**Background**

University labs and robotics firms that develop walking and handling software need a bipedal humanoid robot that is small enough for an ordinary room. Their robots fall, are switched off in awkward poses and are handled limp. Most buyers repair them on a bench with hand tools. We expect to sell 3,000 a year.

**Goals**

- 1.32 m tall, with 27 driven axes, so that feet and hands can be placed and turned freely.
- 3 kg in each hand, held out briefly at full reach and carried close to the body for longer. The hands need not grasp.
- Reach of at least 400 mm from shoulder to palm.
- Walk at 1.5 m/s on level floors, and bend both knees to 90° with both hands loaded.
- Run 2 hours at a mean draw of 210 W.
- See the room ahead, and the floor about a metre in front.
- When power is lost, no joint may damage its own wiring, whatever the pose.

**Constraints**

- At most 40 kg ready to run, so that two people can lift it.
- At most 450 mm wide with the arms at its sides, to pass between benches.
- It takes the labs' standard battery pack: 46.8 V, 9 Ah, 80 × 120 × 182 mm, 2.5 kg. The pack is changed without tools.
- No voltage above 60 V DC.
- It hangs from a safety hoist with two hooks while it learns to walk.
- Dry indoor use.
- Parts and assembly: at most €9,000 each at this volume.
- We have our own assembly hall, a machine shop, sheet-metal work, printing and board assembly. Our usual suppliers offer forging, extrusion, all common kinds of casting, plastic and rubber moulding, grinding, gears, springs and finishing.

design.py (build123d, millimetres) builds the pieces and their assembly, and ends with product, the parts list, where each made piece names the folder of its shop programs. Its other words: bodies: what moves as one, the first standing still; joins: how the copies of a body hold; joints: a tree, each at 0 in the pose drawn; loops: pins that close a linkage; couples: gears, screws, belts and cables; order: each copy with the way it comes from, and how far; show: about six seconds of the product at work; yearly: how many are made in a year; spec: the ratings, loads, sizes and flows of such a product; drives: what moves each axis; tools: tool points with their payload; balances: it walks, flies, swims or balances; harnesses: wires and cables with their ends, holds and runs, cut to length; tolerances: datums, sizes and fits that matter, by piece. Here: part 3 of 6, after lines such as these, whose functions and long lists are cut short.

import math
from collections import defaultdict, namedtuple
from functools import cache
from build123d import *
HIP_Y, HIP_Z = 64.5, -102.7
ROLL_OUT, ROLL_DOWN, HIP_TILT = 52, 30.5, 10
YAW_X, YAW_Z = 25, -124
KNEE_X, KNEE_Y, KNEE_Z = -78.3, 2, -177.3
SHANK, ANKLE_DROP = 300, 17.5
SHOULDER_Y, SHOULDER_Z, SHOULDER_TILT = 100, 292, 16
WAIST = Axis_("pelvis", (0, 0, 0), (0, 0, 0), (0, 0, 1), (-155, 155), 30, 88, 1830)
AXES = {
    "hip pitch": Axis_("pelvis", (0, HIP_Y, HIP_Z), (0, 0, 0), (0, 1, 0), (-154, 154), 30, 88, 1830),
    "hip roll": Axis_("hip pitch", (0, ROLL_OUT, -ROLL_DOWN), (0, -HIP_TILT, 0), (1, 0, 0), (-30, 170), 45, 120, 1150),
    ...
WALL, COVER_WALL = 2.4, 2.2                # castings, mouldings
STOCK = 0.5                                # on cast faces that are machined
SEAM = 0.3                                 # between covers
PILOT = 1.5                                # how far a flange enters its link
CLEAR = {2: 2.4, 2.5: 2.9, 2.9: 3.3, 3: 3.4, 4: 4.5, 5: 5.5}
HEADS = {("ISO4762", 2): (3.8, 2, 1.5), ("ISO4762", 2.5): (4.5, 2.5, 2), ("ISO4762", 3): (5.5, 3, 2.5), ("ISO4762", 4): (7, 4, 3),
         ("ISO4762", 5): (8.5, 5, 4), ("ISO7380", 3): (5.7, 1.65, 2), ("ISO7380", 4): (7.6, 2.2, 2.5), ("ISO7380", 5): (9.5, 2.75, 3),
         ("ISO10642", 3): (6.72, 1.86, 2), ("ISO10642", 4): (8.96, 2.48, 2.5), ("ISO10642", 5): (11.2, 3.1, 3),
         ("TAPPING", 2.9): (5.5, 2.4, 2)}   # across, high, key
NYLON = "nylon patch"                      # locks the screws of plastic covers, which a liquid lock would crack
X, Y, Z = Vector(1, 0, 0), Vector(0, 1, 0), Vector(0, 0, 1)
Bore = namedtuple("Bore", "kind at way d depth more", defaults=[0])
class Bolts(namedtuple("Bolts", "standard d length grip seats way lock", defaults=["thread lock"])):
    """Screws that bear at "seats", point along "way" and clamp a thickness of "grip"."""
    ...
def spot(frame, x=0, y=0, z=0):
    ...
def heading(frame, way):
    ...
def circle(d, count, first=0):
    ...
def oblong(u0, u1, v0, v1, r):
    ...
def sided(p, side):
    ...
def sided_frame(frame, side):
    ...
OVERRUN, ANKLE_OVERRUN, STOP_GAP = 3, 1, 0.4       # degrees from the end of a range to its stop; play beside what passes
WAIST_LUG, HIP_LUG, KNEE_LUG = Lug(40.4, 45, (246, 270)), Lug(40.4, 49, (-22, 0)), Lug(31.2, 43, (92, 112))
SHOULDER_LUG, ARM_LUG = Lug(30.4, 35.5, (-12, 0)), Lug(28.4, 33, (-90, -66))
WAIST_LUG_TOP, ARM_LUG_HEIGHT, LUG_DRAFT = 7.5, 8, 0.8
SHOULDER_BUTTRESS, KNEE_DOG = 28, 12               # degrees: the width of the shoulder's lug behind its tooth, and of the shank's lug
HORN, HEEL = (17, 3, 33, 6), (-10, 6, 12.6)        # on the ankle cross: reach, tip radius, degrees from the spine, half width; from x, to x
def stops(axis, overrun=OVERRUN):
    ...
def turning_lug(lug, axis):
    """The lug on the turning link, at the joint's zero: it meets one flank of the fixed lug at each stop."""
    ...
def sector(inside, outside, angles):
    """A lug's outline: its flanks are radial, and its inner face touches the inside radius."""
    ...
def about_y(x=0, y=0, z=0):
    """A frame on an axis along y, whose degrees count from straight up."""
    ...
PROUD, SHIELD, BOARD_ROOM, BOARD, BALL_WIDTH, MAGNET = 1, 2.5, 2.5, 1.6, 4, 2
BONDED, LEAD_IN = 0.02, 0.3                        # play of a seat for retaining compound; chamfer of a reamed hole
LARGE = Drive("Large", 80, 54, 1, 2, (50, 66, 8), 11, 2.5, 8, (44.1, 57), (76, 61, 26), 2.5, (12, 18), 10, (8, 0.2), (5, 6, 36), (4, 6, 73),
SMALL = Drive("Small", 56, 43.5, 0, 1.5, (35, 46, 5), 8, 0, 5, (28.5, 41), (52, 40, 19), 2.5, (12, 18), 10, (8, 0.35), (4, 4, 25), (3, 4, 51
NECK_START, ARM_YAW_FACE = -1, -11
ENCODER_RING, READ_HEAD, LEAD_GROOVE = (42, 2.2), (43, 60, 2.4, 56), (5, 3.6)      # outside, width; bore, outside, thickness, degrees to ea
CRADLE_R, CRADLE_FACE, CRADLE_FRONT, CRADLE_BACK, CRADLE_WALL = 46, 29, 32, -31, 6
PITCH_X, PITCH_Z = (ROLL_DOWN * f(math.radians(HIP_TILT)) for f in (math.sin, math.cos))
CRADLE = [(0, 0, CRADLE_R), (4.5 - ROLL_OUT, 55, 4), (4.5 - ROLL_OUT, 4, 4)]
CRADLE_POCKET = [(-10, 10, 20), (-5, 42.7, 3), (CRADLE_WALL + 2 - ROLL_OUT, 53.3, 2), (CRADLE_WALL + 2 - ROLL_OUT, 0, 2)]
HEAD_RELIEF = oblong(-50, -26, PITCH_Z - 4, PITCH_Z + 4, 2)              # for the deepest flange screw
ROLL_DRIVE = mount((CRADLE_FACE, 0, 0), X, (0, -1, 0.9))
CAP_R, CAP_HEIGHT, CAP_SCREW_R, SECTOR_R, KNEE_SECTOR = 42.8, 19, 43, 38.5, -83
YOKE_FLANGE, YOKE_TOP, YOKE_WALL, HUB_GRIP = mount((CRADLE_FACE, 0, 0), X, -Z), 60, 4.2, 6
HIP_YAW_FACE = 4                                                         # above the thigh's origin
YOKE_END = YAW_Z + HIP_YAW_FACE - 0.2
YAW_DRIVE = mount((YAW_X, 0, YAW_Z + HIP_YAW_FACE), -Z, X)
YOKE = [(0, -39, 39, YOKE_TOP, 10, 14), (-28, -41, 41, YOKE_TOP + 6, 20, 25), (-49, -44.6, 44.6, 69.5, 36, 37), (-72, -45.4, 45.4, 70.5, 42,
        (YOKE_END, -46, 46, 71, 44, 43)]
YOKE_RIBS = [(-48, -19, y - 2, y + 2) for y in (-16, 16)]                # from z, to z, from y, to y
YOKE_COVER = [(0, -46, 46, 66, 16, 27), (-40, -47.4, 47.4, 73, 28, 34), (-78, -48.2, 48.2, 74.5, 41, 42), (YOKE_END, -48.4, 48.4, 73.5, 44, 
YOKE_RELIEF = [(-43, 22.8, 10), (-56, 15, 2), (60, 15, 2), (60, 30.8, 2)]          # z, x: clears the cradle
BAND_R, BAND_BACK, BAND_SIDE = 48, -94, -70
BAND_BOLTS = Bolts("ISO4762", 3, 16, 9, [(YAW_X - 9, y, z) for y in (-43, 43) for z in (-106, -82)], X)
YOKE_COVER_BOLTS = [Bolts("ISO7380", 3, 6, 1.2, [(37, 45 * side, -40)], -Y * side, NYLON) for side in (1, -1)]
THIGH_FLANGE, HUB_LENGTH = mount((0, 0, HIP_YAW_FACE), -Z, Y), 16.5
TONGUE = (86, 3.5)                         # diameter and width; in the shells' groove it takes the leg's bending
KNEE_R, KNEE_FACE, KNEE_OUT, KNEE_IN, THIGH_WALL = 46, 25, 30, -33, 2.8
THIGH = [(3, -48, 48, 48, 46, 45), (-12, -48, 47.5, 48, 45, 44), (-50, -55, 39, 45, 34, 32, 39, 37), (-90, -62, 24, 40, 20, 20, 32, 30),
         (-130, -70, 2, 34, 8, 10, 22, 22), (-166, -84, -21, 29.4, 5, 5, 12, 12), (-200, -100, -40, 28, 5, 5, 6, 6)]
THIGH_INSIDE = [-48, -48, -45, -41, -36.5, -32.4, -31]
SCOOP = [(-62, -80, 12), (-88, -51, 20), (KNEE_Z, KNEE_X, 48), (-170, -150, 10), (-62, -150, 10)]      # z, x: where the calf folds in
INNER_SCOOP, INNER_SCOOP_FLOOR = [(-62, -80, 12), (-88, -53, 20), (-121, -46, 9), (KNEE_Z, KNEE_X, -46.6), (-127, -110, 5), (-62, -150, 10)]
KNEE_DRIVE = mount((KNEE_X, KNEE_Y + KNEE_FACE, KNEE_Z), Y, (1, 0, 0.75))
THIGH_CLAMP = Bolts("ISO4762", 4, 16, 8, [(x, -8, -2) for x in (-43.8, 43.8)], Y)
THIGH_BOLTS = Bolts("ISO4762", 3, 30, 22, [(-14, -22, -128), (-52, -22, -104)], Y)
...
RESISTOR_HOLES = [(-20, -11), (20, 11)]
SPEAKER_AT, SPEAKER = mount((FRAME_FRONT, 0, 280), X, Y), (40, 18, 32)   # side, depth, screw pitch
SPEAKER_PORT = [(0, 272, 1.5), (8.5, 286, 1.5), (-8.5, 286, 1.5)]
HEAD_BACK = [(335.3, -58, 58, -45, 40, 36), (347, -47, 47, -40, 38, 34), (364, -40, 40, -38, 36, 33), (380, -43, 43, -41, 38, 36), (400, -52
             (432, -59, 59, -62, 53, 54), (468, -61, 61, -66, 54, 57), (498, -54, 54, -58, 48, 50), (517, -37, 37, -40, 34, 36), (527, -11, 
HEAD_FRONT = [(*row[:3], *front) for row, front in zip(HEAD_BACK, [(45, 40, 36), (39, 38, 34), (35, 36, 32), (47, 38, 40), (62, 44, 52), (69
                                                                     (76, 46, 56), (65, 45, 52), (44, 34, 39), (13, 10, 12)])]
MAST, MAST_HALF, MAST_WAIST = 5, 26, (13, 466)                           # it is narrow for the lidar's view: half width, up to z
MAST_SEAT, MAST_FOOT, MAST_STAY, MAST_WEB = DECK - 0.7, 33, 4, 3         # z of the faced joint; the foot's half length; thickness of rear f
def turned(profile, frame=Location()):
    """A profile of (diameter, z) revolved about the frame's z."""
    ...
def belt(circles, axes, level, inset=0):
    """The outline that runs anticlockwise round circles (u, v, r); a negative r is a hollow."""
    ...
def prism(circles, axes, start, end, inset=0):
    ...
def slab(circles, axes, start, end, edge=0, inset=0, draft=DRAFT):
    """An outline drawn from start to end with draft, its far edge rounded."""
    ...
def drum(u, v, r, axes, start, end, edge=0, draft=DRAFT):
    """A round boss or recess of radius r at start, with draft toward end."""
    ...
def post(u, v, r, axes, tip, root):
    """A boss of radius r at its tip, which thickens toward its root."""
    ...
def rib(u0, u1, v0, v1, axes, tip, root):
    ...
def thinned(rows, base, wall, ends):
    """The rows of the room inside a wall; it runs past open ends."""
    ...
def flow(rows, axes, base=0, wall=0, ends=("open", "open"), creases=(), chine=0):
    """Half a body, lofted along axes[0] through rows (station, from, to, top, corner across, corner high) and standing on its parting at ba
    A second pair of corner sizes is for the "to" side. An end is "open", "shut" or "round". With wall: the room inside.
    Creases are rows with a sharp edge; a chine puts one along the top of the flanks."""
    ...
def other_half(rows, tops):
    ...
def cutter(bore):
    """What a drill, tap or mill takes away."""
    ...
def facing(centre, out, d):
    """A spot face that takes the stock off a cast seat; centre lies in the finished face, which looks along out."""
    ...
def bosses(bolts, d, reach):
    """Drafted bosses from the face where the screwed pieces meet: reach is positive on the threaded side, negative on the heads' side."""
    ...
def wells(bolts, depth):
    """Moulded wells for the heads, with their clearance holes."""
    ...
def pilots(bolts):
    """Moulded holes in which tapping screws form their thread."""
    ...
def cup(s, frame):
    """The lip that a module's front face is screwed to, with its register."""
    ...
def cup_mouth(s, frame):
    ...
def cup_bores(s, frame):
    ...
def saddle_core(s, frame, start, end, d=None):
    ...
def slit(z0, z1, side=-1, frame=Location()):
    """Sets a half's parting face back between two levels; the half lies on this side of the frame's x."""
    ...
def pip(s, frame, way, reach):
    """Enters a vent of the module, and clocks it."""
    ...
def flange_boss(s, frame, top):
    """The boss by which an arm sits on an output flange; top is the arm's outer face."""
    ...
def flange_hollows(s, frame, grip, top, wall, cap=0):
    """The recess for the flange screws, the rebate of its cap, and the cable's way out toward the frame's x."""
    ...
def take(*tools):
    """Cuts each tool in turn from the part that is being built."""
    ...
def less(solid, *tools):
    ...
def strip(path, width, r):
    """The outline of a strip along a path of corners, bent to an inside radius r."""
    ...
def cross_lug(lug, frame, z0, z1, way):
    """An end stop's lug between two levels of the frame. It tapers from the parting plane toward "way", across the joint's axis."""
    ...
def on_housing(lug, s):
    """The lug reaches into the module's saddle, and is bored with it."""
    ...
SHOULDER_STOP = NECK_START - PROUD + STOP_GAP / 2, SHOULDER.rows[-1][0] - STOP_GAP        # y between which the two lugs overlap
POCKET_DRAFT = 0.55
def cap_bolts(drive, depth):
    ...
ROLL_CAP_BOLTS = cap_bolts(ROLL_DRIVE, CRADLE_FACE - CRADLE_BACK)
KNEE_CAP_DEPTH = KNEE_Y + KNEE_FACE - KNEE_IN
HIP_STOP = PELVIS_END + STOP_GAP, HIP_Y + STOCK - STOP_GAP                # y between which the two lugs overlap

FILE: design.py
def cradle_lug():
    """The pitch stop below the axis; it reaches over the module's housing to the pelvis"""
    lug = turning_lug(HIP_LUG, AXES["hip pitch"])
    outline = oblong(HIP_STOP[0] - HIP_Y - ROLL_OUT, 6 - CRADLE_R, PITCH_Z + 1 - lug.outside, PITCH_Z - lug.inside, 0)
    flanks = prism(sector(30, 60, lug.angles), "xyz", -20, 20).moved(about_y(PITCH_X, -ROLL_OUT, PITCH_Z) * Rot(0, 0, HIP_TILT))
    return [slab(outline, "yzx", PITCH_X, PITCH_X + 20 * up, draft=0.6) & flanks for up in (1, -1)]


@cache
def hip_cradle_casting():
    with BuildPart() as part:
        add([slab(CRADLE, "yzx", PITCH_X, CRADLE_FRONT, 1.5, draft=0.8), slab(CRADLE, "yzx", PITCH_X, CRADLE_BACK, draft=0.6)])
        r = LARGE.roller[0] / 2 + 2.2
        add([flow([(y - ROLL_OUT, PITCH_Z - r, PITCH_Z + r, PITCH_X + r * up, r, r) for y in (-PILOT, 2)], "yzx", PITCH_X) for up in (1, -1)])
        add(cradle_lug())
        take(less(drum(0, 0, LARGE.od / 2 + 0.9, "yzx", CRADLE_BACK - 1, CRADLE_FACE, draft=0.6), cup(LARGE, ROLL_DRIVE)), cup_mouth(LARGE, ROLL_DRIVE))
        pocket = slab(CRADLE_POCKET, "yzx", CRADLE_BACK - 1, CRADLE_FACE - PROUD + 0.3, draft=POCKET_DRAFT)
        floor = prism(oblong(-60, 20, -20, 60, 0), "yzx", CRADLE_FACE - PROUD - 0.2, CRADLE_FRONT)
        take(less(pocket, less(floor, slab(HEAD_RELIEF, "yzx", CRADLE_FACE - 2, CRADLE_FACE))))
    return part.part


def motor_cap(axes, start, end, wall=0):
    return drum(0, 0, CAP_R - wall, axes, start + math.copysign(wall / 2, start - end), end + math.copysign(wall, start - end), 3.5 - wall, draft=2)


def add_cap(axes, start, end, bolts, skirt):
    """A black cap with three notches for its screws, on a thin skirt."""
    add([motor_cap(axes, start, end), slab(skirt, axes, start, start + math.copysign(3, end - start), inset=0.5, draft=4)])
    take(less(motor_cap(axes, start, end, 2), bosses(bolts, 8.6, -CAP_HEIGHT)), wells(bolts, CAP_HEIGHT))


@cache
def hip_cap_moulding():
    with BuildPart() as part:
        add_cap("yzx", CRADLE_BACK, CRADLE_BACK - CAP_HEIGHT, ROLL_CAP_BOLTS, CRADLE)
    return part.part


@cache
def knee_cap_moulding():
    """Drawn on its rim, x toward the thigh; a raised sector points to the back of the knee."""
    sector = [(0, 0, 16), *[(*circle(2 * (SECTOR_R - r), 1, KNEE_SECTOR + a)[0], r) for a, r in ((-45, 3), (-20, 20), (20, 20), (45, 3))]]
    with BuildPart() as part:
        add_cap("xyz", 0, 1.5 - CAP_HEIGHT, cap_bolts(Location(), 0), [(0.1, 0, KNEE_R + 0.2), (-0.1, 0, KNEE_R + 0.2)])
        add(slab(sector, "xyz", 2 - CAP_HEIGHT, -CAP_HEIGHT, draft=15))
    return part.part


YAW_CAP_POST, YAW_CAP_DEPTH = 7, 67.5


@cache
def yaw_cap_moulding():
    """Drawn in its module's frame; it shares the driver's two screws."""
    bolts = LARGE.board_bolts(spacer=YAW_CAP_POST)
    with BuildPart() as part:
        add(drum(0, 0, LARGE.od / 2, "xyz", -LARGE.length - 0.1, -YAW_CAP_DEPTH, 3))
        posts = [slab([(0, y, 2.9), (0, 1.2 * y, 5)], "xyz", z + YAW_CAP_POST, z - 3, draft=-1) for _, y, z in bolts.seats]
        take(less(drum(0, 0, LARGE.od / 2 - 1.2, "xyz", 1 - LARGE.length, 1.5 - YAW_CAP_DEPTH, 1.5), posts))
        take(wells(bolts, 4), slab(oblong(17, 32, -21, 21, 5), "xyz", 4 - YAW_CAP_DEPTH, -1 - YAW_CAP_DEPTH))
        take(drum(0, 0, LARGE.board_d / 2 + 0.5, "xyz", -LARGE.length, -LARGE.board_front - BOARD))
    return part.part


YOKE_BOLTS = LARGE.flange_bolts(YOKE_FLANGE, HUB_GRIP, 16)
YOKE_SADDLE, YOKE_LOCKS = 42.5, LARGE.lock_bolts(YAW_DRIVE, 4)[::2]
YOKE_BORES = [*LARGE.link_bores(YOKE_FLANGE), *YOKE_BOLTS.through(), LARGE.saddle(YAW_DRIVE, -1, YOKE_SADDLE + 2), *BAND_BOLTS.tapped(),
              *[bore for b in YOKE_LOCKS for bore in b.through(3.5)],
              *[bore for b in YOKE_COVER_BOLTS for bore in (Bore("flat", Vector(b.seats[0]) - b.way, b.way, 11.5, 1 + b.grip), *b.tapped(5.5))]]
BAND_BORES = [LARGE.saddle(YAW_DRIVE, -1, 20), LARGE.saddle(YAW_DRIVE, 52, 34)._replace(way=-Z), *BAND_BOLTS.through(22, Y)]
YOKE_COVER_BORES = [bore for b in YOKE_COVER_BOLTS for bore in b.through(3)]


@cache
def hip_yoke_casting():
    ends, top = ("round", "open"), YOKE[1][3] - CRADLE_FACE
    with BuildPart() as room:
        add(flow(YOKE, "zyx", YAW_X, YOKE_WALL, ends))
        take(rib(-60, 60, -YOKE_SADDLE, 5, "yzx", -2, 50).moved(YAW_DRIVE), pip(LARGE, YAW_DRIVE, X, 48), [rib(*sizes, "zyx", CRADLE_FRONT + 2, 75) for sizes in YOKE_RIBS])
    with BuildPart() as part:
        add(flow(YOKE, "zyx", YAW_X, ends=ends))
        add(slab(oblong(-43.4, -36.6, -44.25, 44.25, 1), "zyx", YAW_X + 3, 40.5, draft=1))
        take(room.part, saddle_core(LARGE, YAW_DRIVE, -2, YOKE_SADDLE + 1), prism(YOKE_RELIEF, "zxy", -60, 60))
        add(flange_boss(LARGE, YOKE_FLANGE, top) & flow(YOKE, "zyx", YAW_X, 1.5, ends))
        take(*flange_hollows(LARGE, YOKE_FLANGE, HUB_GRIP, top, top / 2))
    return part.part


@cache
def yoke_cover_moulding():
    ends = ("round", "open")
    pads = [rib(-45, -35, *sorted((43.95 * side, 50 * side)), "zyx", YAW_X + 7, 70) for side in (1, -1)]
    with BuildPart() as part:
        add(flow(YOKE_COVER, "zyx", YAW_X, ends=ends))
        take(less(flow(YOKE_COVER, "zyx", YAW_X, 1.9, ends), pads), prism(YOKE_RELIEF, "zxy", -60, 60))
    return part.part


@cache
def hip_band_casting():
    """The rear half of the clamp round the yaw module; its top edge falls toward the back."""
    rows = [(z, -BAND_R, BAND_R, YAW_X - BAND_R + 1, 47, 45) for z in (YOKE_END, BAND_SIDE)]
    slant = [(BAND_BACK, -30, 0), (0, -30, 0), (0, YAW_X - 9, 0), (BAND_SIDE, YAW_X - 9, 0), (BAND_BACK + 22, -12, 20)]
    with BuildPart() as part:
        add(flow(rows, "zyx", YAW_X))
        take(saddle_core(LARGE, YAW_DRIVE, -2, 60), prism(slant, "zxy", -60, 60), slit(-80, 5, frame=YAW_DRIVE))
    return part.part


TONGUE_TOP = HUB_LENGTH - TONGUE[1] + 0.08
HUB = [(LARGE.roller[0], -PILOT), (LARGE.roller[0] + 5, -PILOT), (LARGE.roller[0] + 5, 0.5), (LARGE.od - 1, 0.5), (LARGE.od - 0.04, 1),
       (LARGE.od - 0.04, TONGUE_TOP), (TONGUE[0] - 1.2, TONGUE_TOP), (TONGUE[0] - 0.4, TONGUE_TOP + 0.4),
       (TONGUE[0] - 0.4, HUB_LENGTH - 0.4), (TONGUE[0] - 1.2, HUB_LENGTH), (LARGE.od - 12, HUB_LENGTH), (LARGE.od - 12, HUB_GRIP), (20, HUB_GRIP), (18, HUB_GRIP - 1), (18, 0),
       (LARGE.roller[0], 0)]
HUB_BOLTS = LARGE.flange_bolts(Location(), HUB_GRIP, 16)
HUB_BORES = [*HUB_BOLTS.through(), *LARGE.dog_bores(Location()), *[Bore("tap", way * (LARGE.od / 2) + Z * HUB_LOCK, -way, 4, 7.4) for way in (X, -X)],
             LARGE.stop_track(Location(), 0, AXES["hip yaw"])]


# The knee's stop for stretching lies in the gap between the thigh and the shank's outer plate; folded, it lands on the thigh.
KNEE_STOP = KNEE_OUT - KNEE_Y + STOP_GAP, PLATE_RIM[1][1] - STOP_GAP      # y between which the two lugs overlap


def thigh_half(outer):
    up, face = (1, KNEE_OUT) if outer else (-1, KNEE_IN)
    rows = THIGH if outer else other_half(THIGH, THIGH_INSIDE)
    scoop, floor = (SCOOP, KNEE_OUT + 0.3) if outer else (INNER_SCOOP, INNER_SCOOP_FLOOR)
    ledge = turned([(80.8, 1.8), (98, 1.8), (99, -9), (80.4, -9)], KNEE_DRIVE * Pos(0, 0, -KNEE_CAP_DEPTH) * Rot(0, 0, 180))
    with BuildPart() as room:
        add(flow(rows, "zxy", wall=THIGH_WALL, ends=("open", "shut")))
        take(slab(scoop, "zxy", floor - up * THIGH_WALL, 50 * up, inset=-THIGH_WALL, draft=-14 if outer else -2))
        take(rib(HIP_YAW_FACE - HUB_LENGTH - TONGUE[1], 10, -60, 60, "zxy", -2 * up, 55 * up), bosses(THIGH_BOLTS, 6.4 if outer else 8.6, 50 * up))
        add(drum(KNEE_Z, KNEE_X, KNEE_R - (3.5 if outer else 4.6), "zxy", -up, face - 2.8 if outer else face - 8))
        take(cup(LARGE, KNEE_DRIVE) if outer else [*bosses(HATCH_BOLT._replace(grip=8), 12, -14), ledge])
    with BuildPart() as part:
        add(flow(rows, "zxy"))
        take(slab(scoop, "zxy", floor, 50 * up, draft=-14 if outer else -2))
        add(drum(KNEE_Z, KNEE_X, KNEE_R, "zxy", 0, face, 2.5 * outer, draft=0.8))
        take(less(prism(oblong(THIGH_SEAM - 1, THIGH_SEAM, -60, 60, 0), "zxy", -up, 50 * up), flow(rows, "zxy", wall=0.5)))
        take([less(slab(mark, "zxy", 36 * up, 50 * up, draft=-1), flow(rows, "zxy", wall=COLLAR_MARK_DEPTH)) for mark in COLLAR_MARKS])
        take(room.part, saddle_core(LARGE, THIGH_FLANGE, -HUB_LENGTH - TONGUE[1] - 2, 1))
        if outer:
            take(cup_mouth(LARGE, KNEE_DRIVE))
            add(slab(sector(*KNEE_LUG), "xyz", KNEE_OUT - KNEE_Y - 1, KNEE_STOP[1]).moved(about_y(KNEE_X, KNEE_Y, KNEE_Z) * Rot(0, 0, HIP_TILT)))
        else:
            take(drum(KNEE_Z, KNEE_X, KNEE_R + 0.2, "zxy", face, face - 10, draft=-10), drum(*KNEE_NOTCH, "zxy", face + 5, face - 1))
            take(less(slab(HATCH, "zxy", -30, -50, draft=-2), flow(rows, "zxy", wall=HATCH_DEPTH)), slab(oblong(-59, -48, -9, 3, 3), "zxy", -30, -50))
            take(bosses(HATCH_BOLT, 9.2, -8), slit(-5, 60, frame=THIGH_FLANGE))
    return part.part


def thigh_bores(outer):
    saddle = [Bore("seat", THIGH_FLANGE.position, -Z, LARGE.od, HUB_LENGTH + TONGUE[1] + 1.5, LARGE.od - 2),
              Bore("groove", spot(THIGH_FLANGE, z=HUB_LENGTH - TONGUE[1]), -Z, *TONGUE, LARGE.od),
              Bore("seat", THIGH_FLANGE.position, -Z, LARGE.od + 3 * STOP_GAP, HEADS["ISO4762", 4][1] - PROUD + STOP_GAP, LARGE.od)]      # clears the stop screw's head
    if outer:
        spots = [Bore("flat", p + Y, -Y, 9.3, 1) for p in LARGE.case_bolts(KNEE_DRIVE).seats]
        return [*saddle, *THIGH_LOCKS[0].through(1.5), *cup_bores(LARGE, KNEE_DRIVE), *spots, *THIGH_CLAMP.tapped(), *THIGH_BOLTS.tapped()]
    return [*saddle, *THIGH_LOCKS[1].through(1.5), *THIGH_CLAMP.through(24, X), *THIGH_BOLTS.through(16), *HATCH_BOLT.tapped(6.8), *cap_bolts(KNEE_DRIVE, KNEE_CAP_DEPTH).tapped()]


@cache
def thigh_hatch_moulding():
    rows = other_half(THIGH, THIGH_INSIDE)
    with BuildPart() as part:
        add(flow(rows, "zxy") & slab(HATCH, "zxy", -30, -50, draft=0.6))
        take(flow(rows, "zxy", wall=HATCH_DEPTH - 0.1))
        add(bosses(HATCH_BOLT, 8.6, -2.6))
        take(wells(HATCH_BOLT, 6))
    return part.part


SHANK_BOLTS = LARGE.flange_bolts(SHANK_FLANGE, HUB_GRIP, 16)
# The upper screws draw the core onto the outer plate, and lie under the inner plate; the lowest passes through all three.
CORE_BOLTS = [Bolts("ISO4762", 4, 2 * half + 7, 2 * half, [(x, -half, z)], Y) for x, z, half in SHANK_POSTS[:3]]
FORK_BOLT = next(Bolts("ISO4762", 3, 40, 2 * half + 3, [(x, -half - 3, z)], Y) for x, z, half in SHANK_POSTS[3:])
TAB_SLOPE = math.tan(math.radians(1))


def plate_tabs():
    """x of the face that lies on the core, y of the tip, and z."""
    below, behind, overlap, _, _ = PLATE_TAB
    return [(x - behind + TAB_SLOPE * (half - overlap), half - overlap, z - below) for x, z, half in SHANK_POSTS[:1]]


def tab_bolts(side):
    """The screw goes in from behind, between the plates, square to the tab's drafted back."""
    thick, half = PLATE_TAB[3:]
    seats = [(x - thick - TAB_SLOPE * half, (y + half) * side, z) for x, y, z in plate_tabs()]
    return Bolts("ISO7380", 3, 8, thick + 2 * TAB_SLOPE * half, seats, Vector(1, TAB_SLOPE * side, 0).normalized())


def dowel_pads(r, start, end, draft):
    """The dowels' bosses beside two of the posts; start and end are worked out from a post's half width."""
    return [drum(z + rise, x, r, "zxy", start(half), end(half), draft=draft) for (x, z, half), rise in DOWELLED_POSTS]


def dowel_places(side, outer):
    """The inner plate has only the lower dowel: its tab sets its upper end."""
    return [Vector(x, half * side, z + rise) for (x, z, half), rise in DOWELLED_POSTS[0 if outer else 1:]]


def post_faces(side, out, posts=SHANK_POSTS):
    """The posts and their dowels' bosses are faced on core and plates: they set the width of the ankle's fork."""
    return [facing((x, half * side, z + dict(DOWELLED_POSTS).get((x, z, half), 0) / 2), out, POST_FACING) for x, z, half in posts]


def shank_plate(outer):
    """Drawn on the +y side; the inner plate of the left leg is the mirror image."""
    with BuildPart() as room:
        add(flow(SHANK_SKIN[:8], "zxy", wall=SHANK_WALL, ends=("round", "shut")))
        if outer:
            take([post(z, x, 4, "zxy", 10, 45) for x, z, _ in SHANK_POSTS])
    with BuildPart() as part:
        add(flow(SHANK_SKIN, "zxy", ends=("round", "round")) & slab(OUTER_PLATE if outer else INNER_PLATE, "zxy", 15, 45, draft=0.6))
        take(room.part, prism(PLATE_RIM, "zyx", -70, 70))
        add([post(z, x, 3.8 if outer else 5, "zxy", half - STOCK, half + 7) for x, z, half in SHANK_POSTS[0 if outer else 3:]])
        add(dowel_pads(3, lambda half: half - STOCK, lambda half: 1.2 * half + 4, -1))
        if outer:
            add(slab(SHANK_PAD, "zxy", SHANK_TOP - SHANK_PAD_WALL, 38.8, draft=-10))
            for outline in [*[[(*end, 3.4) for end in ends] for ends in SHANK_RIBS], [(z, x, 2.2) for x, z, _ in SHANK_POSTS[:2]]]:
                add(slab(outline, "zxy", SHANK_POSTS[0][2] + 0.1, 39, draft=-1))
            for (x, z, half), (r, long) in zip(SHANK_POSTS[:2], POST_SECTIONS):
                add(slab([(z - long, x, r), (z + long, x, r)], "zxy", half - STOCK, 39, draft=-1))
            flank = KNEE_LUG.angles[1] - stops(AXES["knee"])[0]
            dog = slab(sector(*KNEE_LUG._replace(angles=(flank, flank + KNEE_DOG))), "xyz", KNEE_STOP[0], SHANK_TOP, draft=-1).moved(about_y())
            add(dog & flow(SHANK_SKIN[:8], "zxy", wall=SHANK_WALL / 3, ends=("round", "shut")))
            add(flange_boss(LARGE, SHANK_FLANGE, SHANK_TOP - KNEE_FACE))
            take(*flange_hollows(LARGE, SHANK_FLANGE, HUB_GRIP, SHANK_TOP - KNEE_FACE, SHANK_WALL, KNEE_CAP))
            take(drum(*LOWER_MOTOR[::-1], SMALL.od / 2, "zxy", 25, 33), slab(SOCKET_RELIEF, "zxy", 25, 36.4))
        else:
            thick, half = PLATE_TAB[3:]
            add([rib(z - half, z + half, x - thick, x, "zxy", y, y + 21) for x, y, z in plate_tabs()])
            take(wells(FORK_BOLT._replace(grip=FORK_BOLT.d, seats=[sided(FORK_BOLT.seats[0], -1)], way=-Y), 12))
    return part.part


def shank_plate_bores(outer):
    pivot = Vector(0, FORK_INSIDE, -SHANK)
    bores = [Bore("ream", pivot + Y * 0.3, Y, RACE[1] - 0.03, 8, RACE[1] + 2 * LEAD_IN), *post_faces(1, -Y, SHANK_POSTS if outer else SHANK_POSTS[1::2]),
             *[Bore("ream", p, Y, PLATE_DOWEL[0] + 0.02, PLATE_DOWEL[2] + 0.3) for p in dowel_places(1, outer)]]
    if outer:
        return [*bores, *LARGE.link_bores(SHANK_FLANGE), *SHANK_BOLTS.through(),
                *[b.tapped()[0]._replace(depth=b.length - b.grip + 1.1) for b in (*CORE_BOLTS, FORK_BOLT)]]
    return bores + tab_bolts(1).through()


CALF_COVER_BOLTS = Bolts("ISO4762", 2.5, 8, 3, [(LOWER_MOTOR[0] + x, 3, LOWER_MOTOR[1] + z) for x, z in (circle(66, 1, a)[0] for a in (112, 246))], -Y, NYLON)
SHANK_CORE_BORES = [*cup_bores(SMALL, UPPER_DRIVE), *cup_bores(SMALL, LOWER_DRIVE), *CALF_COVER_BOLTS.tapped(), *post_faces(1, Y), *post_faces(-1, -Y),
                    *[Bore("drill", Vector(x, half * side, z), -Y * side, CLEAR[b.d], half + 0.5) for (x, z, half), b in zip(SHANK_POSTS, (*CORE_BOLTS, FORK_BOLT)) for side in (1, -1)],
                    *tab_bolts(-1).tapped(),
                    *[Bore("ream", p, -Y * side, PLATE_DOWEL[0] - 0.02, PLATE_DOWEL[1] - PLATE_DOWEL[2]) for side in (1, -1) for p in dowel_places(side, side > 0)], *GUARD_BOLTS.tapped()]


@cache
def shank_core_casting():
    """Two cups that open to opposite sides, a spine, and the posts of the plates"""
    lip = ANKLE_FACE + 2
    webs = {1: [(-100, 12, 24), (-126, 22, 12), (-150, 12, 17)], -1: [(-100, 10, 26), (-126, 22, 12), (-150, 4, 22)]}
    with BuildPart() as part:
        for up, (x, z) in ((1, UPPER_MOTOR), (-1, LOWER_MOTOR)):
            add(drum(z, x, RING_R, "zxy", 0, lip * up, 2))
            add(less(slab(SPINE, "zxy", 0, SPINE_HALF * up, 1), slab([SPINE[0], (-274.5, 1, 9.4)], "zxy", 15 * up, 1.5 * up, inset=3)))
            add([slab(webs[up], "zxy", 0, 2.5 * up), *[drum(*place, 1.6, "zxy", 0, (SPINE_HALF - 1.5) * up) for place in SPINE_RIBS]])
            for (seat, _, level), way, root in zip(GUARD_BOLTS.seats, (-1, 1), (10, 14)):
                tip = [(level + across * way, seat - GUARD_BOLTS.grip - 1, 1) for across in (3, -3)]
                add(slab([*tip, (level, 37, 4), (level + root * way, 28, 4)][::way], "zxy", 0, 3.4 * up))
        add([drum(z, x, 3.4, "zxy", 0, -10) for x, _, z in CALF_COVER_BOLTS.seats])
        add([slab([(z - long, x, r), (z + long, x, r)], "zxy", 0, (half + STOCK) * up, draft=1) for (x, z, half), (r, long) in zip(SHANK_POSTS, POST_SECTIONS) for up in (1, -1)])
        add([pad for up in (1, -1) for pad in dowel_pads(3.4, lambda half: 0, lambda half: (half + STOCK) * up, 1)])
        below, behind = PLATE_TAB[:2]
        add([slab(oblong(z - below - 3.3, z - 1, x - behind, x + 0.5, 1), "zxy", 0, 0.6 - half, draft=1) for x, z, half in SHANK_POSTS[:1]])
        for drive in (UPPER_DRIVE, LOWER_DRIVE):
            bore = turned([(0, -40), (SMALL.od + 2, -40), (SMALL.od + 0.6, 0), (0, 0)], drive * Rot(0, 0, 23))
            take(less(bore, cup(SMALL, drive)), cup_mouth(SMALL, drive))
    return part.part


@cache
def calf_cover_moulding():
    """Shields the back of the lower ankle module, where it stands out behind the outer plate."""
    (x, z), top = LOWER_MOTOR, 34.3
    with BuildPart() as part:
        add(drum(z, x, RING_R, "zxy", 0, top, 4))
        add([drum(z, x, 4.2, "zxy", 0, CALF_COVER_BOLTS.grip) for x, _, z in CALF_COVER_BOLTS.seats])
        take(drum(z, x, RING_R - 1.9, "zxy", -1, top - 1.5, 2.2), wells(CALF_COVER_BOLTS, top))
        take(slab(oblong(-220, -110, -10, 50, 0), "zxy", -1, 40, draft=-1))
        take(slab([(-215, -13, 0), (-185, -14.2, 0), (-150, -18.4, 0), (-120, -29.5, 0), (-120, 0, 0), (-215, 0, 0)], "zxy", 40, 29.6))
    return part.part


CRANK_BOLTS = SMALL.flange_bolts(Location(), CRANK_GRIP, 12, "ISO10642")
CRANK_PIN_TOP = CRANK_GRIP + CRANK_BOSS + BALLS["Crank"][2] - 0.1        # the ball stands proud of it, so that the screw's head clamps it
CRANK_SCREW = Bolts("ISO7380", 5, 8, 0.1, [(CRANK, 0, CRANK_PIN_TOP + 0.1)], -Z)
CRANK_BORES = [*SMALL.link_bores(Location()), *CRANK_BOLTS.through(), *CRANK_SCREW.tapped(9),
               Bore("journal", Vector(CRANK, 0, CRANK_PIN_TOP), -Z, 12, BALLS["Crank"][2] - 0.1, BALLS["Crank"][1] - 0.02)]

@cache
def ankle_crank_casting():
    r = SMALL.roller[0] / 2 + 2
    with BuildPart() as part:
        add([slab([(0, 0, r + 0.3), (CRANK, 0, 6.2)], "xyz", 2.5, CRANK_GRIP, 0.6), drum(0, 0, r, "xyz", 2.5, -PILOT)])
        add(drum(CRANK, 0, 5.1, "xyz", CRANK_GRIP, CRANK_PIN_TOP, draft=2))
        take(drum(0, 0, r - 2.5, "xyz", -PILOT - 1, -STOCK), drum(0, 0, 6, "xyz", -2, CRANK_GRIP + 1))
    return part.part


def rod_ends(which, pitch=0):
    """The centres of the rod's two balls, in the shank's frame."""
    (x, z), side = (UPPER_MOTOR, 1) if which == "upper" else (LOWER_MOTOR, -1)
    lever = lambda angle: Vector(math.cos(math.radians(angle)), 0, -math.sin(math.radians(angle))) * CRANK
    top = Vector(x, side * (ANKLE_FACE + CRANK_GRIP + CRANK_BOSS + BALLS["Crank"][2] / 2), z) + lever(CRANK_DIP + pitch)
    return top, Vector(0, side * ROD_Y, -SHANK) + lever(CRANK_DIP + pitch)


def rod_outline(which):
    """From the upper eye at the origin along x; +y is forward."""
    top, bottom = rod_ends(which)
    length, (bow, apex, tail), half, blend = (top - bottom).length, ROD_BOW[which], ROD_WIDTH / 2, 14
    return [(0, 0, ROD_EYE), (apex, bow - half - blend, -blend), (length - 20, tail - half - blend, -blend), (length, 0, ROD_EYE),
            (length - 16, tail + half + blend, -blend), (apex - 2, bow + half - 12, 12)]


def rod_bores(which):
    return [Bore("ream", Vector(u, v, ROD_THICKNESS / 2), -Z, RACE[1] - 0.03, ROD_THICKNESS + 1, RACE[1] + 2 * LEAD_IN) for u, v, r in rod_outline(which) if r == ROD_EYE]


def ankle_rod(which):
    with BuildPart() as part:
        extrude(belt(rod_outline(which), "xyz", 0), ROD_THICKNESS / 2, both=True)
        take([cutter(bore) for bore in rod_bores(which)])
    return part.part


@cache
def ball_race():
    sphere, od, width = RACE
    with BuildPart() as part:
        Cylinder(od / 2, width)
        Sphere(sphere / 2 + 0.05, mode=Mode.SUBTRACT)
    return part.part


@cache
def ball(end):
    _, bore, width = BALLS[end]
    with BuildPart() as part:
        Sphere(RACE[0] / 2 - 0.03)
        Box(RACE[1], RACE[1], width, mode=Mode.INTERSECT)
        Cylinder(bore / 2, width, mode=Mode.SUBTRACT)
    return part.part


CROSS_HALF = PIVOT_Y - BALLS["Ankle"][2] / 2 - END_PLAY
CROSS_BORES = [Bore("ream", Vector(0, CROSS_HALF, 0), -Y, PIVOT, 2 * CROSS_HALF + 1, PIVOT + 2 * LEAD_IN), *[facing(out * CROSS_HALF, out, BUSH[2] + 2) for out in (Y, -Y)],
               Bore("flat", Vector(CROSS_FRONT + 2, 0, -ANKLE_DROP), -X, 20, 2), Bore("flat", Vector(CROSS_BACK - 2, 0, -ANKLE_DROP), X, 20, 2),
               Bore("ream", Vector(CROSS_FRONT, 0, -ANKLE_DROP), -X, BUSH[0], CROSS_FRONT - CROSS_BACK + 1, BUSH[0] + 2 * LEAD_IN)]


def pitch_horns(up):
    """Each is hollowed to the spine's round end, as that lies at its stop."""
    (z, x, r), (reach, tip, aside, half), horns = SPINE[1], HORN, []
    for stop, way in zip(stops(AXES["ankle pitch"], ANKLE_OVERRUN), (-1, 1)):
        angle = math.degrees(math.atan2(z + SHANK, x)) + stop
        horn = slab([(0, 0, 7.2), (*circle(2 * reach, 1, angle + aside * way)[0], tip)], "xzy", 0, half * up)
        horns.append(horn - drum(*circle(2 * math.hypot(x, z + SHANK), 1, angle)[0], r, "xzy", 0, 2 * half * up, draft=-0.6))
    return horns


@cache
def ankle_cross_casting():
    """Two horns stop the pitch on the end of the shank's spine, and a V-shaped heel stops the roll on the foot block's ribs"""
    roll = stops(AXES["ankle roll"], ANKLE_OVERRUN)[1]
    heel = oblong(*HEEL[:2], BLOCK_RIB_TOP / math.cos(math.radians(roll)) - ANKLE_DROP, -ANKLE_DROP - 1, 0)
    low, high, back, front = -ANKLE_DROP - 5, -ANKLE_DROP + 5, CROSS_BACK + 1.4, CROSS_FRONT - 1.4
    outline = [(back, low, 2), (front, low, 2), (front, high, 2), (0, 0, 8.2), (back, high, 2)]
    with BuildPart() as part:
        for up in (1, -1):
            add([slab(outline, "xzy", 0, 6.8 * up, 1.5), drum(0, 0, 7.6, "xzy", 5 * up, (CROSS_HALF + STOCK) * up)])
            add([*pitch_horns(up), slab(heel, "xzy", 0, HEEL[2] * up, draft=roll)])
    return part.part


PIN_HALF = PIVOT_Y + BALLS["Ankle"][2] / 2
PITCH_PIN = [(0, -PIN_HALF), (PIVOT - 0.6, -PIN_HALF), (PIVOT - BONDED, 1 - PIN_HALF), (PIVOT - BONDED, PIN_HALF - 1), (PIVOT - 0.6, PIN_HALF), (0, PIN_HALF)]     # f7, for ISO 12240 bearings
PIN_BOLTS = [Bolts("ISO7380", 4, 8, PIN_WASHER[2], [(0, 0, (PIN_HALF + PIN_WASHER[2]) * end)], -Z * end) for end in (1, -1)]
PITCH_PIN_BORES = [b.tapped()[0] for b in PIN_BOLTS]
LEVER = rod_ends("upper")[1] + Z * (SHANK + ANKLE_DROP)
LEVER_HALF, LEVER_END = ROD_Y - BALLS["Foot"][2] / 2 - SPACER, ROD_Y + BALLS["Foot"][2] / 2
BALL_SEAT = [(9.4, SPACER), (12, 0.8), (12, 0), (6.1, 0), (6.1, SPACER)]     # keeps the rod's eye off the foot block
LUGS = CROSS_BACK - BUSH_FLANGE - END_PLAY, CROSS_FRONT + BUSH_FLANGE + END_PLAY
ROLL_HEAD, POST_FRONT = LUGS[0] - 7.2, LEVER.X + 6.5
FOOT_BLOCK_BORES = [Bore("flat", Vector(ROLL_HEAD - 1, 0, 0), X, 14, 1), Bore("ream", Vector(ROLL_HEAD, 0, 0), X, PIVOT, SHOULDER_LENGTH, PIVOT + 2 * LEAD_IN),
                    Bore("tap", Vector(POST_FRONT, 0, 0), -X, SHOULDER_SCREWS[PIVOT][3], POST_FRONT - ROLL_HEAD - SHOULDER_LENGTH + 2), *BLOCK_BOLTS.tapped(),
                    *[Bore("flat", Vector(LEVER.X, (LEVER_HALF + 1) * side, LEVER.Z), -Y * side, 20, 1) for side in (1, -1)],
                    Bore("ream", Vector(LEVER.X, LEVER_HALF, LEVER.Z), -Y, BALLS["Foot"][1], 2 * LEVER_HALF + 1, BALLS["Foot"][1] + 2 * LEAD_IN)]
FOOT_FRAME_BORES = [*[b._replace(depth=FOOT_PLATE + 1) for b in SOLE_BOLTS.tapped()], *SHELL_BOLTS.through(), *BLOCK_BOLTS.through()]


@cache
def foot_block_casting():
    """The rear lug and the hollow post that is front lug and lever, on two ribs"""
    boss = FOOT_BASE + BLOCK_BOLTS.length
    rear, front = (x for x, _, _ in BLOCK_BOLTS.seats)
    with BuildPart() as part:
        add(slab(oblong(ROLL_HEAD - 0.5, LUGS[0] + 0.2, -10, 10, 2), "xyz", FOOT_DECK, 8.5, 1.5, draft=0.55))
        add(slab(oblong(LUGS[1] - 0.2, POST_FRONT, -LEVER_HALF - 0.6, LEVER_HALF + 0.6, 2), "xyz", FOOT_DECK, LEVER.Z + 6.2, 1.5, draft=0.55))
        take(prism([(5, 8.3, 0), (16, 8.3, 0), (23, 17, 0), (5, 17, 0)], "xzy", -20, 20))
        add([slab(oblong(LUGS[0] - 3, LUGS[1] + 3, y - 2.2, y + 2.2, 0), "xyz", FOOT_DECK, BLOCK_RIB_TOP) for y in (-7.2, 7.2)])
        add([slab(oblong(rear - 4.2, rear + 4.2, -7, 7, 0), "xyz", FOOT_DECK, boss), slab([(POST_FRONT, 0, 4.4), (front, 0, 4.4)], "xyz", FOOT_DECK, boss)])
        take(slab(oblong(LUGS[1] + 5, LEVER.X + 3.5, -6.5, 6.5, 2), "xyz", FOOT_BASE, -5.5, draft=0.8), slab(oblong(LEVER.X - 7.5, LEVER.X + 3.5, -4.2, 4.2, 2), "xyz", 18, 5))
        take([slab(oblong(LUGS[1] + 6.7, LEVER.X + 3, y - 2, y + 2, 1.2), "xyz", FOOT_BASE, 2.5, draft=0.8) for y in (-5.5, 5.5)])
    return part.part


@cache
def foot_frame_casting():
    """A plate with two deep ribs"""
    with BuildPart() as part:
        add(slab(SOLE_OUTLINE, "xyz", FOOT_BASE, FOOT_DECK, inset=3.6))
        keel = prism([(KEEL[-1][0], FOOT_DECK - 1, 0), (KEEL[0][0], FOOT_DECK - 1, 0), *[(x, z, 0) for x, z in KEEL]], "xzy", -20, 20)
        add([keel & slab(oblong(-50, 130, y - KEEL_HALF, y + KEEL_HALF, 0), "xyz", FOOT_DECK - 2, 0, draft=1) for y in (-KEEL_Y, KEEL_Y)])
    return part.part


def welt(wall=0):
    """The upright band round the shoe, with the bevel above its chine. With wall: the room inside."""
    (height, fall, inset), (across, high) = CHINE, CHINE_BEVEL
    chine = Pos(0, 0, height) * Rot(0, fall, 0)
    corner = [(-2.4, 0), (-1.3, 0.3), (-0.3, 1)] if wall else [(0, 0)]
    outlines = [belt(SOLE_OUTLINE, "xyz", FOOT_BASE - bool(wall), wall), *[chine * belt(SOLE_OUTLINE, "xyz", z, inset + wall + inward) for z, inward in corner],
                chine * belt(SOLE_OUTLINE, "xyz", high - wall, inset + across + wall / 2)]
    return Solid.make_loft([face.outer_wire() for face in outlines], ruled=True)


@cache
def foot_shell_moulding():
    ends = ("round", "shut")
    with BuildPart() as room:
        add([welt(COVER_WALL), flow(FOOT, "xyz", FOOT_BASE + 2, COVER_WALL, ends)])
        take(bosses(SHELL_BOLTS, 5.6, 50))
    with BuildPart() as part:
        add([welt(), flow(FOOT, "xyz", FOOT_BASE + 2, ends=ends)])
        take(room.part, pilots(SHELL_BOLTS), slab(FOOT_OPENING, "xyz", -18, 30, draft=0.6), prism(FOOT_COLLAR, "xzy", -40, 40))
    return part.part


@cache
def sole_moulding():
    with BuildPart() as part:
        add(slab(SOLE_OUTLINE, "xyz", FOOT_BASE, SOLE_Z, 2))
        take([drum(x, y, 3.2, "xyz", SOLE_Z - 1, FOOT_BASE + 1) for x, y, _ in SHELL_BOLTS.seats], wells(SOLE_BOLTS, 4))
        take([slab([(x - 5.5, y, 0), (x, y - 5, 0), (x + 5.5, y, 0), (x, y + 5, 0)], "xyz", SOLE_Z - 0.1, SOLE_Z + 1, draft=10) for x, y in TREAD])
        take([slab(oblong(x, x + 2, -45, 45, 0), "xyz", SOLE_Z - 0.1, SOLE_Z + 1, draft=10) for x in (-12, 34)])
    return part.part


@cache
def shin_guard_moulding():
    rows = [(-10, *SHANK_SKIN[2][1:]), *SHANK_SKIN[2:9]]
    halves = [rows, other_half(rows, [-row[3] for row in rows])]
    with BuildPart() as part:
        add([less(flow(half, "zxy"), flow(half, "zxy", wall=2)) for half in halves])
        add(prism(SHIN_GUARD, "zxy", -50, 50, SEAM), mode=Mode.INTERSECT)
        add(bosses(GUARD_BOLTS, 9, -7.4))
        take(wells(GUARD_BOLTS, 10))
    return part.part


# ================================================================ pelvis, torso and head
def both_hands(frame):
    return [frame, sided_frame(frame, -1)]


PELVIS_LOCKS = [bolts for drive, grip in zip([*both_hands(HIP_DRIVE), WAIST_DRIVE], (4, 4, 3.6)) for bolts in LARGE.lock_bolts(drive, grip)]


def pelvis_half(front):
    """Half of the T that clamps the waist module and both hip pitch modules; three countersunk screws lock each against twist and tilt."""
    up = 1 if front else -1

    def barrels(wall):
        r = PELVIS_R - wall
        lying = flow([(y, HIP_Z - r, HIP_Z + r, r * up, r, r) for y in (-PELVIS_END + 6 * wall, PELVIS_END - 6 * wall)], "yzx", -up * bool(wall))
        return [lying, flow([(z, 1 - r, r - 1, (r - 1) * up, r, r) for z in (HIP_Z + 8, WAIST_SADDLE if wall else PELVIS_TOP)], "zyx", -up * bool(wall))]

    with BuildPart() as room:
        add(barrels(PELVIS_WALL))
        if front:
            add(slab(PELVIS_BOX, "yzx", -1, PELVIS_BOX_FRONT - WALL, 2, inset=WALL))
            take([pip(LARGE, drive, X, 60) for drive in both_hands(HIP_DRIVE) + [WAIST_DRIVE]])
        else:
            take(bosses(PELVIS_COVER_BOLTS._replace(grip=14), 6, -6))
    with BuildPart() as part:
        r, top = PELVIS_COLLAR
        add([*barrels(0), flow([(z, -r, r, r * up, r, r) for z in (PELVIS_TOP - 2, top)], "zyx")])
        add(slab(PELVIS_FLANGE, "yzx", 0, (PELVIS_BOLTS.grip + 0.5) * up - front, 1))
        if not front:
            hip_lug = cross_lug(on_housing(HIP_LUG, LARGE), about_y(z=HIP_Z), PELVIS_END - 3, HIP_STOP[1], -Y)
            add([hip_lug, hip_lug.mirror(Plane.XZ), cross_lug(on_housing(WAIST_LUG, LARGE), Location(), top - 5, WAIST_LUG_TOP, -X)])
        add([slab(PELVIS_BOX, "yzx", 0, PELVIS_BOX_FRONT, 4), *bosses(PELVIS_BOLTS._replace(grip=21), 7, -10)] if front else bosses(PELVIS_COVER_BOLTS, 6.4, 20))
        take(room.part, *[saddle_core(LARGE, drive, -1, 26) for drive in both_hands(HIP_DRIVE)], saddle_core(LARGE, WAIST_DRIVE, 0, WAIST_FACE - WAIST_SADDLE + 1))
        if not front:
            take(slit(-160, WAIST_FACE))
    return part.part


def pelvis_bores(front):
    top, start = (PELVIS_COLLAR[1] + 1, 2) if front else (WAIST_FACE, -1)
    bores = [LARGE.saddle(drive, start, 24 - start) for drive in both_hands(HIP_DRIVE)] + [LARGE.saddle(WAIST_DRIVE, WAIST_FACE - top, top - WAIST_SADDLE + 1.2)]
    bores += [bore for b in PELVIS_LOCKS if (b.way.X < 0) == front for bore in b.through(1 if b.grip < 4 else 2.4)]
    return bores + (PELVIS_BOLTS.tapped() if front else PELVIS_BOLTS.through(20) + PELVIS_COVER_BOLTS.tapped())


def pelvis_bevel(wall):
    """What lies outside the bevel. With wall: outside its inner face."""
    x, depth, angle = PELVIS_BEVEL
    x += wall / math.cos(math.radians(angle))
    outlines = [belt(PELVIS_SHIELD, "yzx", x + down, -down / math.tan(math.radians(angle))).outer_wire() for down in (-4, depth)]
    return less(prism(oblong(-100, 100, -170, -5, 0), "yzx", x - 3.8, x + depth - 0.2), Solid.make_loft(outlines, ruled=True))


def pelvis_cover(front):
    rows = [row + top for row, top in zip(PELVIS_COVER, PELVIS_COVER_FRONT if front else PELVIS_COVER_BACK)]
    skin, room = (less(flow(rows, "zyx", wall=wall, ends=("shut", "shut")), *[] if front else [pelvis_bevel(wall)]) for wall in (0, 2.7))
    posts = bosses(PELVIS_JOIN_BOLTS, 5.2, 60) if front else bosses(PELVIS_JOIN_BOLTS, 9, -60) + bosses(PELVIS_COVER_BOLTS, 9, -25)
    with BuildPart() as part:
        add(skin)
        take(less(room, posts))
        take([Solid.make_cylinder(PELVIS_R + 3.6, 62, Plane((0, y, HIP_Z), x_dir=-X if front else X, z_dir=Y)) for y in (-80, 18)])
        take(drum(0, 0, PELVIS_COLLAR[0] + 0.9, "xyz", -5, -15, draft=0.5), pilots(PELVIS_JOIN_BOLTS) if front else wells(PELVIS_JOIN_BOLTS, 55) + wells(PELVIS_COVER_BOLTS, 20))
    return part.part


WAIST_FLANGE_BOLTS = LARGE.flange_bolts(WAIST_DRIVE, HUB_GRIP, 16)
WAIST_POST_FACES, TORSO_SEATS = ([facing((x, y, WAIST_SEAT), out, WAIST_POST + 2) for x, y, _ in WAIST_BOLTS.seats] for out in (Z, -Z))
WAIST_BORES = [*LARGE.link_bores(WAIST_DRIVE), *WAIST_FLANGE_BOLTS.through(), *WAIST_POST_FACES]


@cache
def waist_bracket_casting():
    """A hollow rib on its neck ends in the tooth that stops the waist"""
    lug = turning_lug(WAIST_LUG, WAIST)
    first, last = lug.angles
    with BuildPart() as part:
        add([slab(WAIST_PLATE, "xyz", WAIST_RIM, WAIST_NECK, 3), drum(0, 0, WAIST_R, "xyz", WAIST_NECK, WAIST_FACE, 2)])
        add(flange_boss(LARGE, WAIST_DRIVE, 4))
        add(slab(sector(*lug), "xyz", PELVIS_COLLAR[1] + STOP_GAP, WAIST_NECK + 1, draft=-1))
        add(slab(sector(WAIST_R - 3, lug.inside + 2, (first + 1, last - 1)), "xyz", WAIST_FACE + 2.5, WAIST_NECK + 1, draft=-1))
        take(slab(sector(WAIST_R - 8, lug.outside - 3, (first + 5, last - 5)), "xyz", WAIST_NECK + 5, WAIST_FACE + HUB_GRIP + 2, draft=1.5))
        take(slab(WAIST_PLATE, "xyz", WAIST_TOP + 1, WAIST_NECK + 4, 1, inset=3.5))
        add([post(x, y, WAIST_POST / 2, "xyz", WAIST_SEAT + STOCK, WAIST_NECK + 3) for x, y, _ in WAIST_BOLTS.seats])
        take(drum(0, 0, WAIST_R - 4, "xyz", WAIST_TOP + 1, WAIST_FACE + HUB_GRIP, 2), drum(0, 0, 9, "xyz", WAIST_TOP, 0), wells(WAIST_BOLTS._replace(grip=WAIST_BOLTS.grip + STOCK), 7))
    return part.part


def held_by_screws(frame, holes, grip, length, standard="ISO4762"):
    return Bolts(standard, 3, length, grip, [spot(frame, x, y, grip) for x, y in holes], heading(frame, -Z))


def square(pitch):
    return [(x * pitch / 2, y * pitch / 2) for x in (-1, 1) for y in (-1, 1)]


POWER_BOARD_BOLTS = held_by_screws(POWER_BOARD_AT, POWER_BOARD_HOLES, BOARD, 6, "ISO7380")
COMPUTER_BOLTS = held_by_screws(COMPUTER_AT, COMPUTER_HOLES, 3, 8, "ISO7380")
SOCKET_BOLTS = held_by_screws(SOCKET_AT, [(-17, 0), (17, 0)], 3, 6, "ISO7380")
RESISTOR_BOLTS = held_by_screws(RESISTOR_AT, RESISTOR_HOLES, 3, 6, "ISO7380")
SPEAKER_BOLTS = held_by_screws(SPEAKER_AT, square(SPEAKER[2]), 2, 6, "ISO7380")
FAN_AT = COMPUTER_AT * Pos(0, 0, COMPUTER[2])
FAN_BOLTS = held_by_screws(FAN_AT, square(FAN_PITCH)[::3], FAN[1], 16)
MAST_BOLTS = Bolts("ISO4762", 4, 12, MAST, [(x, y, MAST_SEAT + MAST) for x in (-27, 24) for y in (-18, 18)], -Z)
DECK_FACE, MAST_FACE = (Bore("seat", Z * (MAST_SEAT + up), -Z * up, 88, 1, 12) for up in (1, -1))


def torso_lugs():
    """Over each shoulder module: a buttress, and on it the tooth that stops the shoulder's pitch"""
    frame, root = Pos(0, SHOULDER_Y, SHOULDER_Z) * Rot(SHOULDER_TILT, 0, 0) * about_y(), NECK_START - SHOULDER_RIBS[0] - 1.5
    buttress = SHOULDER_LUG._replace(inside=SHOULDER_LUG.inside - 1, outside=SHOULDER_LUG.outside + 1.5, angles=(-SHOULDER_BUTTRESS, 0))
    left = [cross_lug(buttress, frame, root, SHOULDER_STOP[0] - 1, -Y), cross_lug(SHOULDER_LUG, frame, SHOULDER_STOP[0] - 3, SHOULDER_STOP[1], -Y)]
    return left + [lug.mirror(Plane.XZ) for lug in left]


def torso_frame_half(front):
    """A tray with the battery bay across it, and the saddles of the shoulder modules above"""
    up, floor = (1, FRAME_FRONT) if front else (-1, FRAME_BACK)
    x0, x1, z0, z1 = BATTERY
    bay = x1 + 0.3 if front else x0 - 0.3

    def round_bay(left, r):
        return [(BAY_END, z0 - 0.7, r), (left - r, z0 - 0.7, r), (left - r, z1 + 0.7, r), (BAY_END - BAY_LEAN, z1 + 0.7, r)]

    with BuildPart() as room:
        add(slab(FRAME, "yzx", -up, floor - up * FRAME_WALL, inset=FRAME_WALL, draft=0.6))
        take(slab(oblong(-100, 100, z0 - 3, z1 + 3, 0), "yzx", -2 * up, 60 * up, draft=-0.6), rib(-50, 50, 40, WAIST_TOP + 6, "yzx", -2 * up, 40 * up),
             rib(-75, 75, DECK - 6, DECK + 5, "yzx", -2 * up, 40 * up))
        for drive in both_hands(SHOULDER_DRIVE):
            take([rib(-45, 45, -depth - 3, -depth, "yzx", 2 * up, -40 * up).moved(drive) for depth in SHOULDER_RIBS])
            if not front:
                take(pip(SMALL, drive, -X, 40))
        take(bosses(FRAME_BOLTS, 11.5, -45) if front else bosses(FRAME_BOLTS, 8, 45))
        if not front:
            take([rib(LEDGE[0] * side - 2.5, LEDGE[0] * side + 2.5, LEDGE[1] - FRAME_WALL, LEDGE[1], "yzx", -0.4, -40) for side in (1, -1)])
    with BuildPart() as part:
        add(slab(FRAME, "yzx", 0, floor, 2, draft=0.6))
        if front:
            add(slab(round_bay(78, 2.9), "yzx", 0, bay + WALL, 2, draft=0.6))
            edge = [(CHEST_RIB[0][0] - 1, floor - 2, 0), (CHEST_RIB[-1][0] + 1, floor - 2, 0), *[(z, x, 0) for z, x in reversed(CHEST_RIB)]]
            add([rib(y - 1.4, y + 1.4, WAIST_TOP, DECK, "yzx", 75, floor - 1) & prism(edge, "zxy", -100, 100) for y in CHEST_RIBS])
        else:
            add(bosses(BACK_BOLTS, 7, 12) + bosses(HANDLE_BOLTS, 11.2, 14) + bosses(POWER_BOARD_BOLTS, 6, 6) + bosses(COMPUTER_BOLTS, 7, 4))
            add(torso_lugs())
        take(room.part, slab(round_bay(100, 0), "yzx", -up, bay, draft=0.55))
        take([saddle_core(SMALL, drive, 0, sum(SHOULDER_SADDLE) + 1) for drive in both_hands(SHOULDER_DRIVE)])
        if front:
            groove = slab(oblong(-LEAD_GROOVE[0] / 2, LEAD_GROOVE[0] / 2, -sum(SHOULDER_SADDLE) - 1, 0, 0), "yzx", -20, -SMALL.od / 2 - LEAD_GROOVE[1])
            take([groove.moved(drive) for drive in both_hands(SHOULDER_DRIVE)])
        take([slab(oblong(-9, 9, z - 9, z + 9, 0), "yzx", -up, 8 * up, 2) for z in (WAIST_TOP, DECK)])
        windows = [oblong(-70, -34, 128, 216, 8), oblong(-22, 14, 128, 216, 8), [(0.1, 280, 17), (-0.1, 280, 17)]] if front else [
            oblong(-52, 52, 264, 312, 8), oblong(-40, 2.8, 60, 94, 8), oblong(8, 40, 60, 94, 8), oblong(-78.5, -61.5, 163.5, 188.5, 1), oblong(-36, 36, 178, 224, 8)]
        take([slab(w, "yzx", 27 * up, 60 * up) for w in windows])
        if front:
            take([w & Box(80, 300, 800, align=(Align.MIN, Align.CENTER, Align.CENTER), mode=Mode.PRIVATE).moved(Pos(FRAME_BOLTS.grip, 0, 0)) for w in wells(FRAME_BOLTS, 35)])
            take(slit(z1 - 10, DECK + 5, 1))
        else:
            take(pilots(HANDLE_BOLTS), slab(oblong(CATCH[2] - 7, CATCH[2] + 0.3, z1 - 1, z1 + 5, 0), "yzx", 1, CATCH[0] - 1, draft=0.55))
    return part.part

def torso_frame_bores(front):
    mine = lambda bores: [b for b in bores if (b.at.X > 0) == front]
    flanks = [b._replace(at=sided(b.at, side), way=sided(b.way, side)) for bolts in FLANK_BOLTS + SHOULDER_COVER_BOLTS for b in bolts.tapped() for side in (1, -1)]
    bores = [DECK_FACE, *[SMALL.saddle(drive, *SHOULDER_SADDLE) for drive in both_hands(SHOULDER_DRIVE)]]
    bores += mine(flanks + TORSO_SEATS + WAIST_BOLTS.tapped() + MAST_BOLTS.tapped())
    if front:
        return bores + FRAME_BOLTS.through() + [b._replace(at=b.at + X * FRAME_WALL, way=-X) for b in CHEST_BOLTS.through()] + SPEAKER_BOLTS.tapped()
    eyes = [bore for p in map(Vector, EYES) for bore in (Bore("flat", p + Z, -Z, 10, 1.4), Bore("tap", p, -Z, 6, 9.5))]
    bores += eyes + COMPUTER_BOLTS.tapped(5.7) + SOCKET_BOLTS.tapped(3.2) + RESISTOR_BOLTS.tapped(3.2)
    return bores + [b for bolts in (FRAME_BOLTS, BACK_BOLTS, HANDLE_BOLTS, POWER_BOARD_BOLTS) for b in bolts.tapped()]


@cache
def torso_skin(front, wall=0):
    return flow(TORSO_FRONT if front else TORSO_BACK, "zyx", wall=wall, creases=TORSO_CREASES)


def between(x0, x1, y0=-150):
    return Solid.make_box(x1 - x0, 150 - y0, 600, Plane((x0, y0, 0)))


def rim_groove(axes, start, end):
    low, high, depth = RIM_GROOVE
    return less(slab(oblong(-80, 80, low, high, 0), axes, start, end, draft=-0.6), torso_skin(True, depth), torso_skin(False, depth))


def battery_window():
    x0, x1, z0, z1 = BATTERY
    return oblong(x0 - 1, x1 + 1, z0 - 1, z1 + 1, 3)


@cache
def back_cover_moulding():
    with BuildPart() as part:
        add(torso_skin(False) & between(-100, -FLANK_HALF - SEAM))
        take(less(torso_skin(False, COVER_WALL), bosses(BACK_BOLTS, 9, -30)), wells(BACK_BOLTS, 25))
        take([drum(y, z, 6.6, "yzx", -45, -75) for _, y, z in HANDLE_BOLTS.seats])
        take([drum(y, z, PLUG_HEAD[0] / 2 + SEAM, "yzx", BACK_PLUGS[z] - 1, BACK_PLUGS[z] + PLUG_HEAD[1]) for _, y, z in BACK_BOLTS.seats])
        take([slab(oblong(-110, 110, z - 6, z + 6, 0), "yzx", -FLANK_HALF, -FLANK_HALF - 2.2, draft=5) for z in VENT_SLOTS], rim_groove("yzx", 1 - FLANK_HALF, -70))
    return part.part


@cache
def chest_cover_moulding():
    _, x1, z0, z1 = BATTERY
    with BuildPart() as part:
        add(torso_skin(True) & between(FLANK_HALF + SEAM, 100))
        take(torso_skin(True, COVER_WALL), slab(SPEAKER_PORT, "yzx", 55, 85), slab(oblong(60, 120, z0 - 1.2, z1 + 1.2, 0), "yzx", 35, x1 + 1))
        take(rim_groove("yzx", FLANK_HALF - 1, 70))
        add([slab(oblong(y - 2.6, y + 2.6, z - 2.6, z + 2.6, 2), "yzx", FRAME_FRONT, 85, draft=-1) & torso_skin(True, COVER_WALL / 2) for _, y, z in CHEST_BOLTS.seats])
        take(pilots(CHEST_BOLTS))
    return part.part


def side_panel(z0, z1, bolts, battery=False):
    """The torso's side between chest and back cover, drawn on the left, with tabs that lie on the frame."""
    with BuildPart() as part:
        add([torso_skin(False), torso_skin(True)])
        add(slab(oblong(-FLANK_HALF - 0.25, FLANK_HALF + 0.25, z0, z1, 0), "xzy", 43, 110, draft=0.55), mode=Mode.INTERSECT)
        take([flow([(z, -58.3, 58.3, x, 34, 30) for z in (DECK, DECK + 20)], "zyx") for x in (-44.3, 44.3)])
        take([flow(thinned(rows, 0, COVER_WALL, ("open", "shut")), "zyx", creases=TORSO_CREASES) for rows in (TORSO_BACK, TORSO_FRONT)])
        add([slab(oblong(*sorted((x + 0.06 * b.way.X, x + 2.1 * b.way.X)), z - 4.5, z + 4.5, 0), "xzy", y - 5, 110, draft=-0.52) & torso_skin(x > 0, COVER_WALL / 2)
             for b in bolts for x, y, z in b.seats])
        take(drum(0, SHOULDER_Z - 1, SHOULDER_WINDOW + 1.1, "xzy", 50, 110, draft=1), prism([(0, 106, 25), (2, 120, 25), (-2, 120, 25)], "xyz", DECK - 3, DECK + 20))
        if z0 < RIM_GROOVE[0]:
            take(rim_groove("xzy", 55, 75))
        if battery:
            notch = oblong(CATCH[0] - 1, CATCH[1] + 1, BATTERY[3] - 2, BATTERY[3] + CATCH[3] + 0.5, 0)
            take(*[slab(outline, "xzy", 85, 110, draft=0.6) for outline in (battery_window(), notch)])
    return part.part


FLANK_BORES = [bore for b in FLANK_BOLTS for bore in b.through()]
SHOULDER_COVER_BORES = [Bore("drill", Vector(EYES[1]) + Z * 13, -Z, 10, 9), *[bore for b in SHOULDER_COVER_BOLTS for bore in b.through()]]


@cache
def handle_casting():
    outline, (near, far) = strip(HANDLE_PATH, HANDLE_WIDTH, 5), HANDLE_X
    feet = [drum(y, z, 6, "yzx", near - 4, HANDLE_BOLTS.seats[0][0] + HANDLE_BOLTS.grip, draft=1) for _, y, z in HANDLE_BOLTS.seats]
    with BuildPart() as part:
        add(slab(outline, "yzx", near, far, 2.5, draft=3))
        take(slab(strip([(-57, 326), *HANDLE_PATH[1:-1], (57, 326)], HANDLE_WIDTH - 7, 2), "yzx", near + 1, far + 3.5, draft=3))
        add(feet)
        take(wells(HANDLE_BOLTS, 6))
    return part.part


@cache
def head_skin(front, wall=0):
    return flow(HEAD_FRONT if front else HEAD_BACK, "zyx", wall=wall, ends=("open", "shut"))
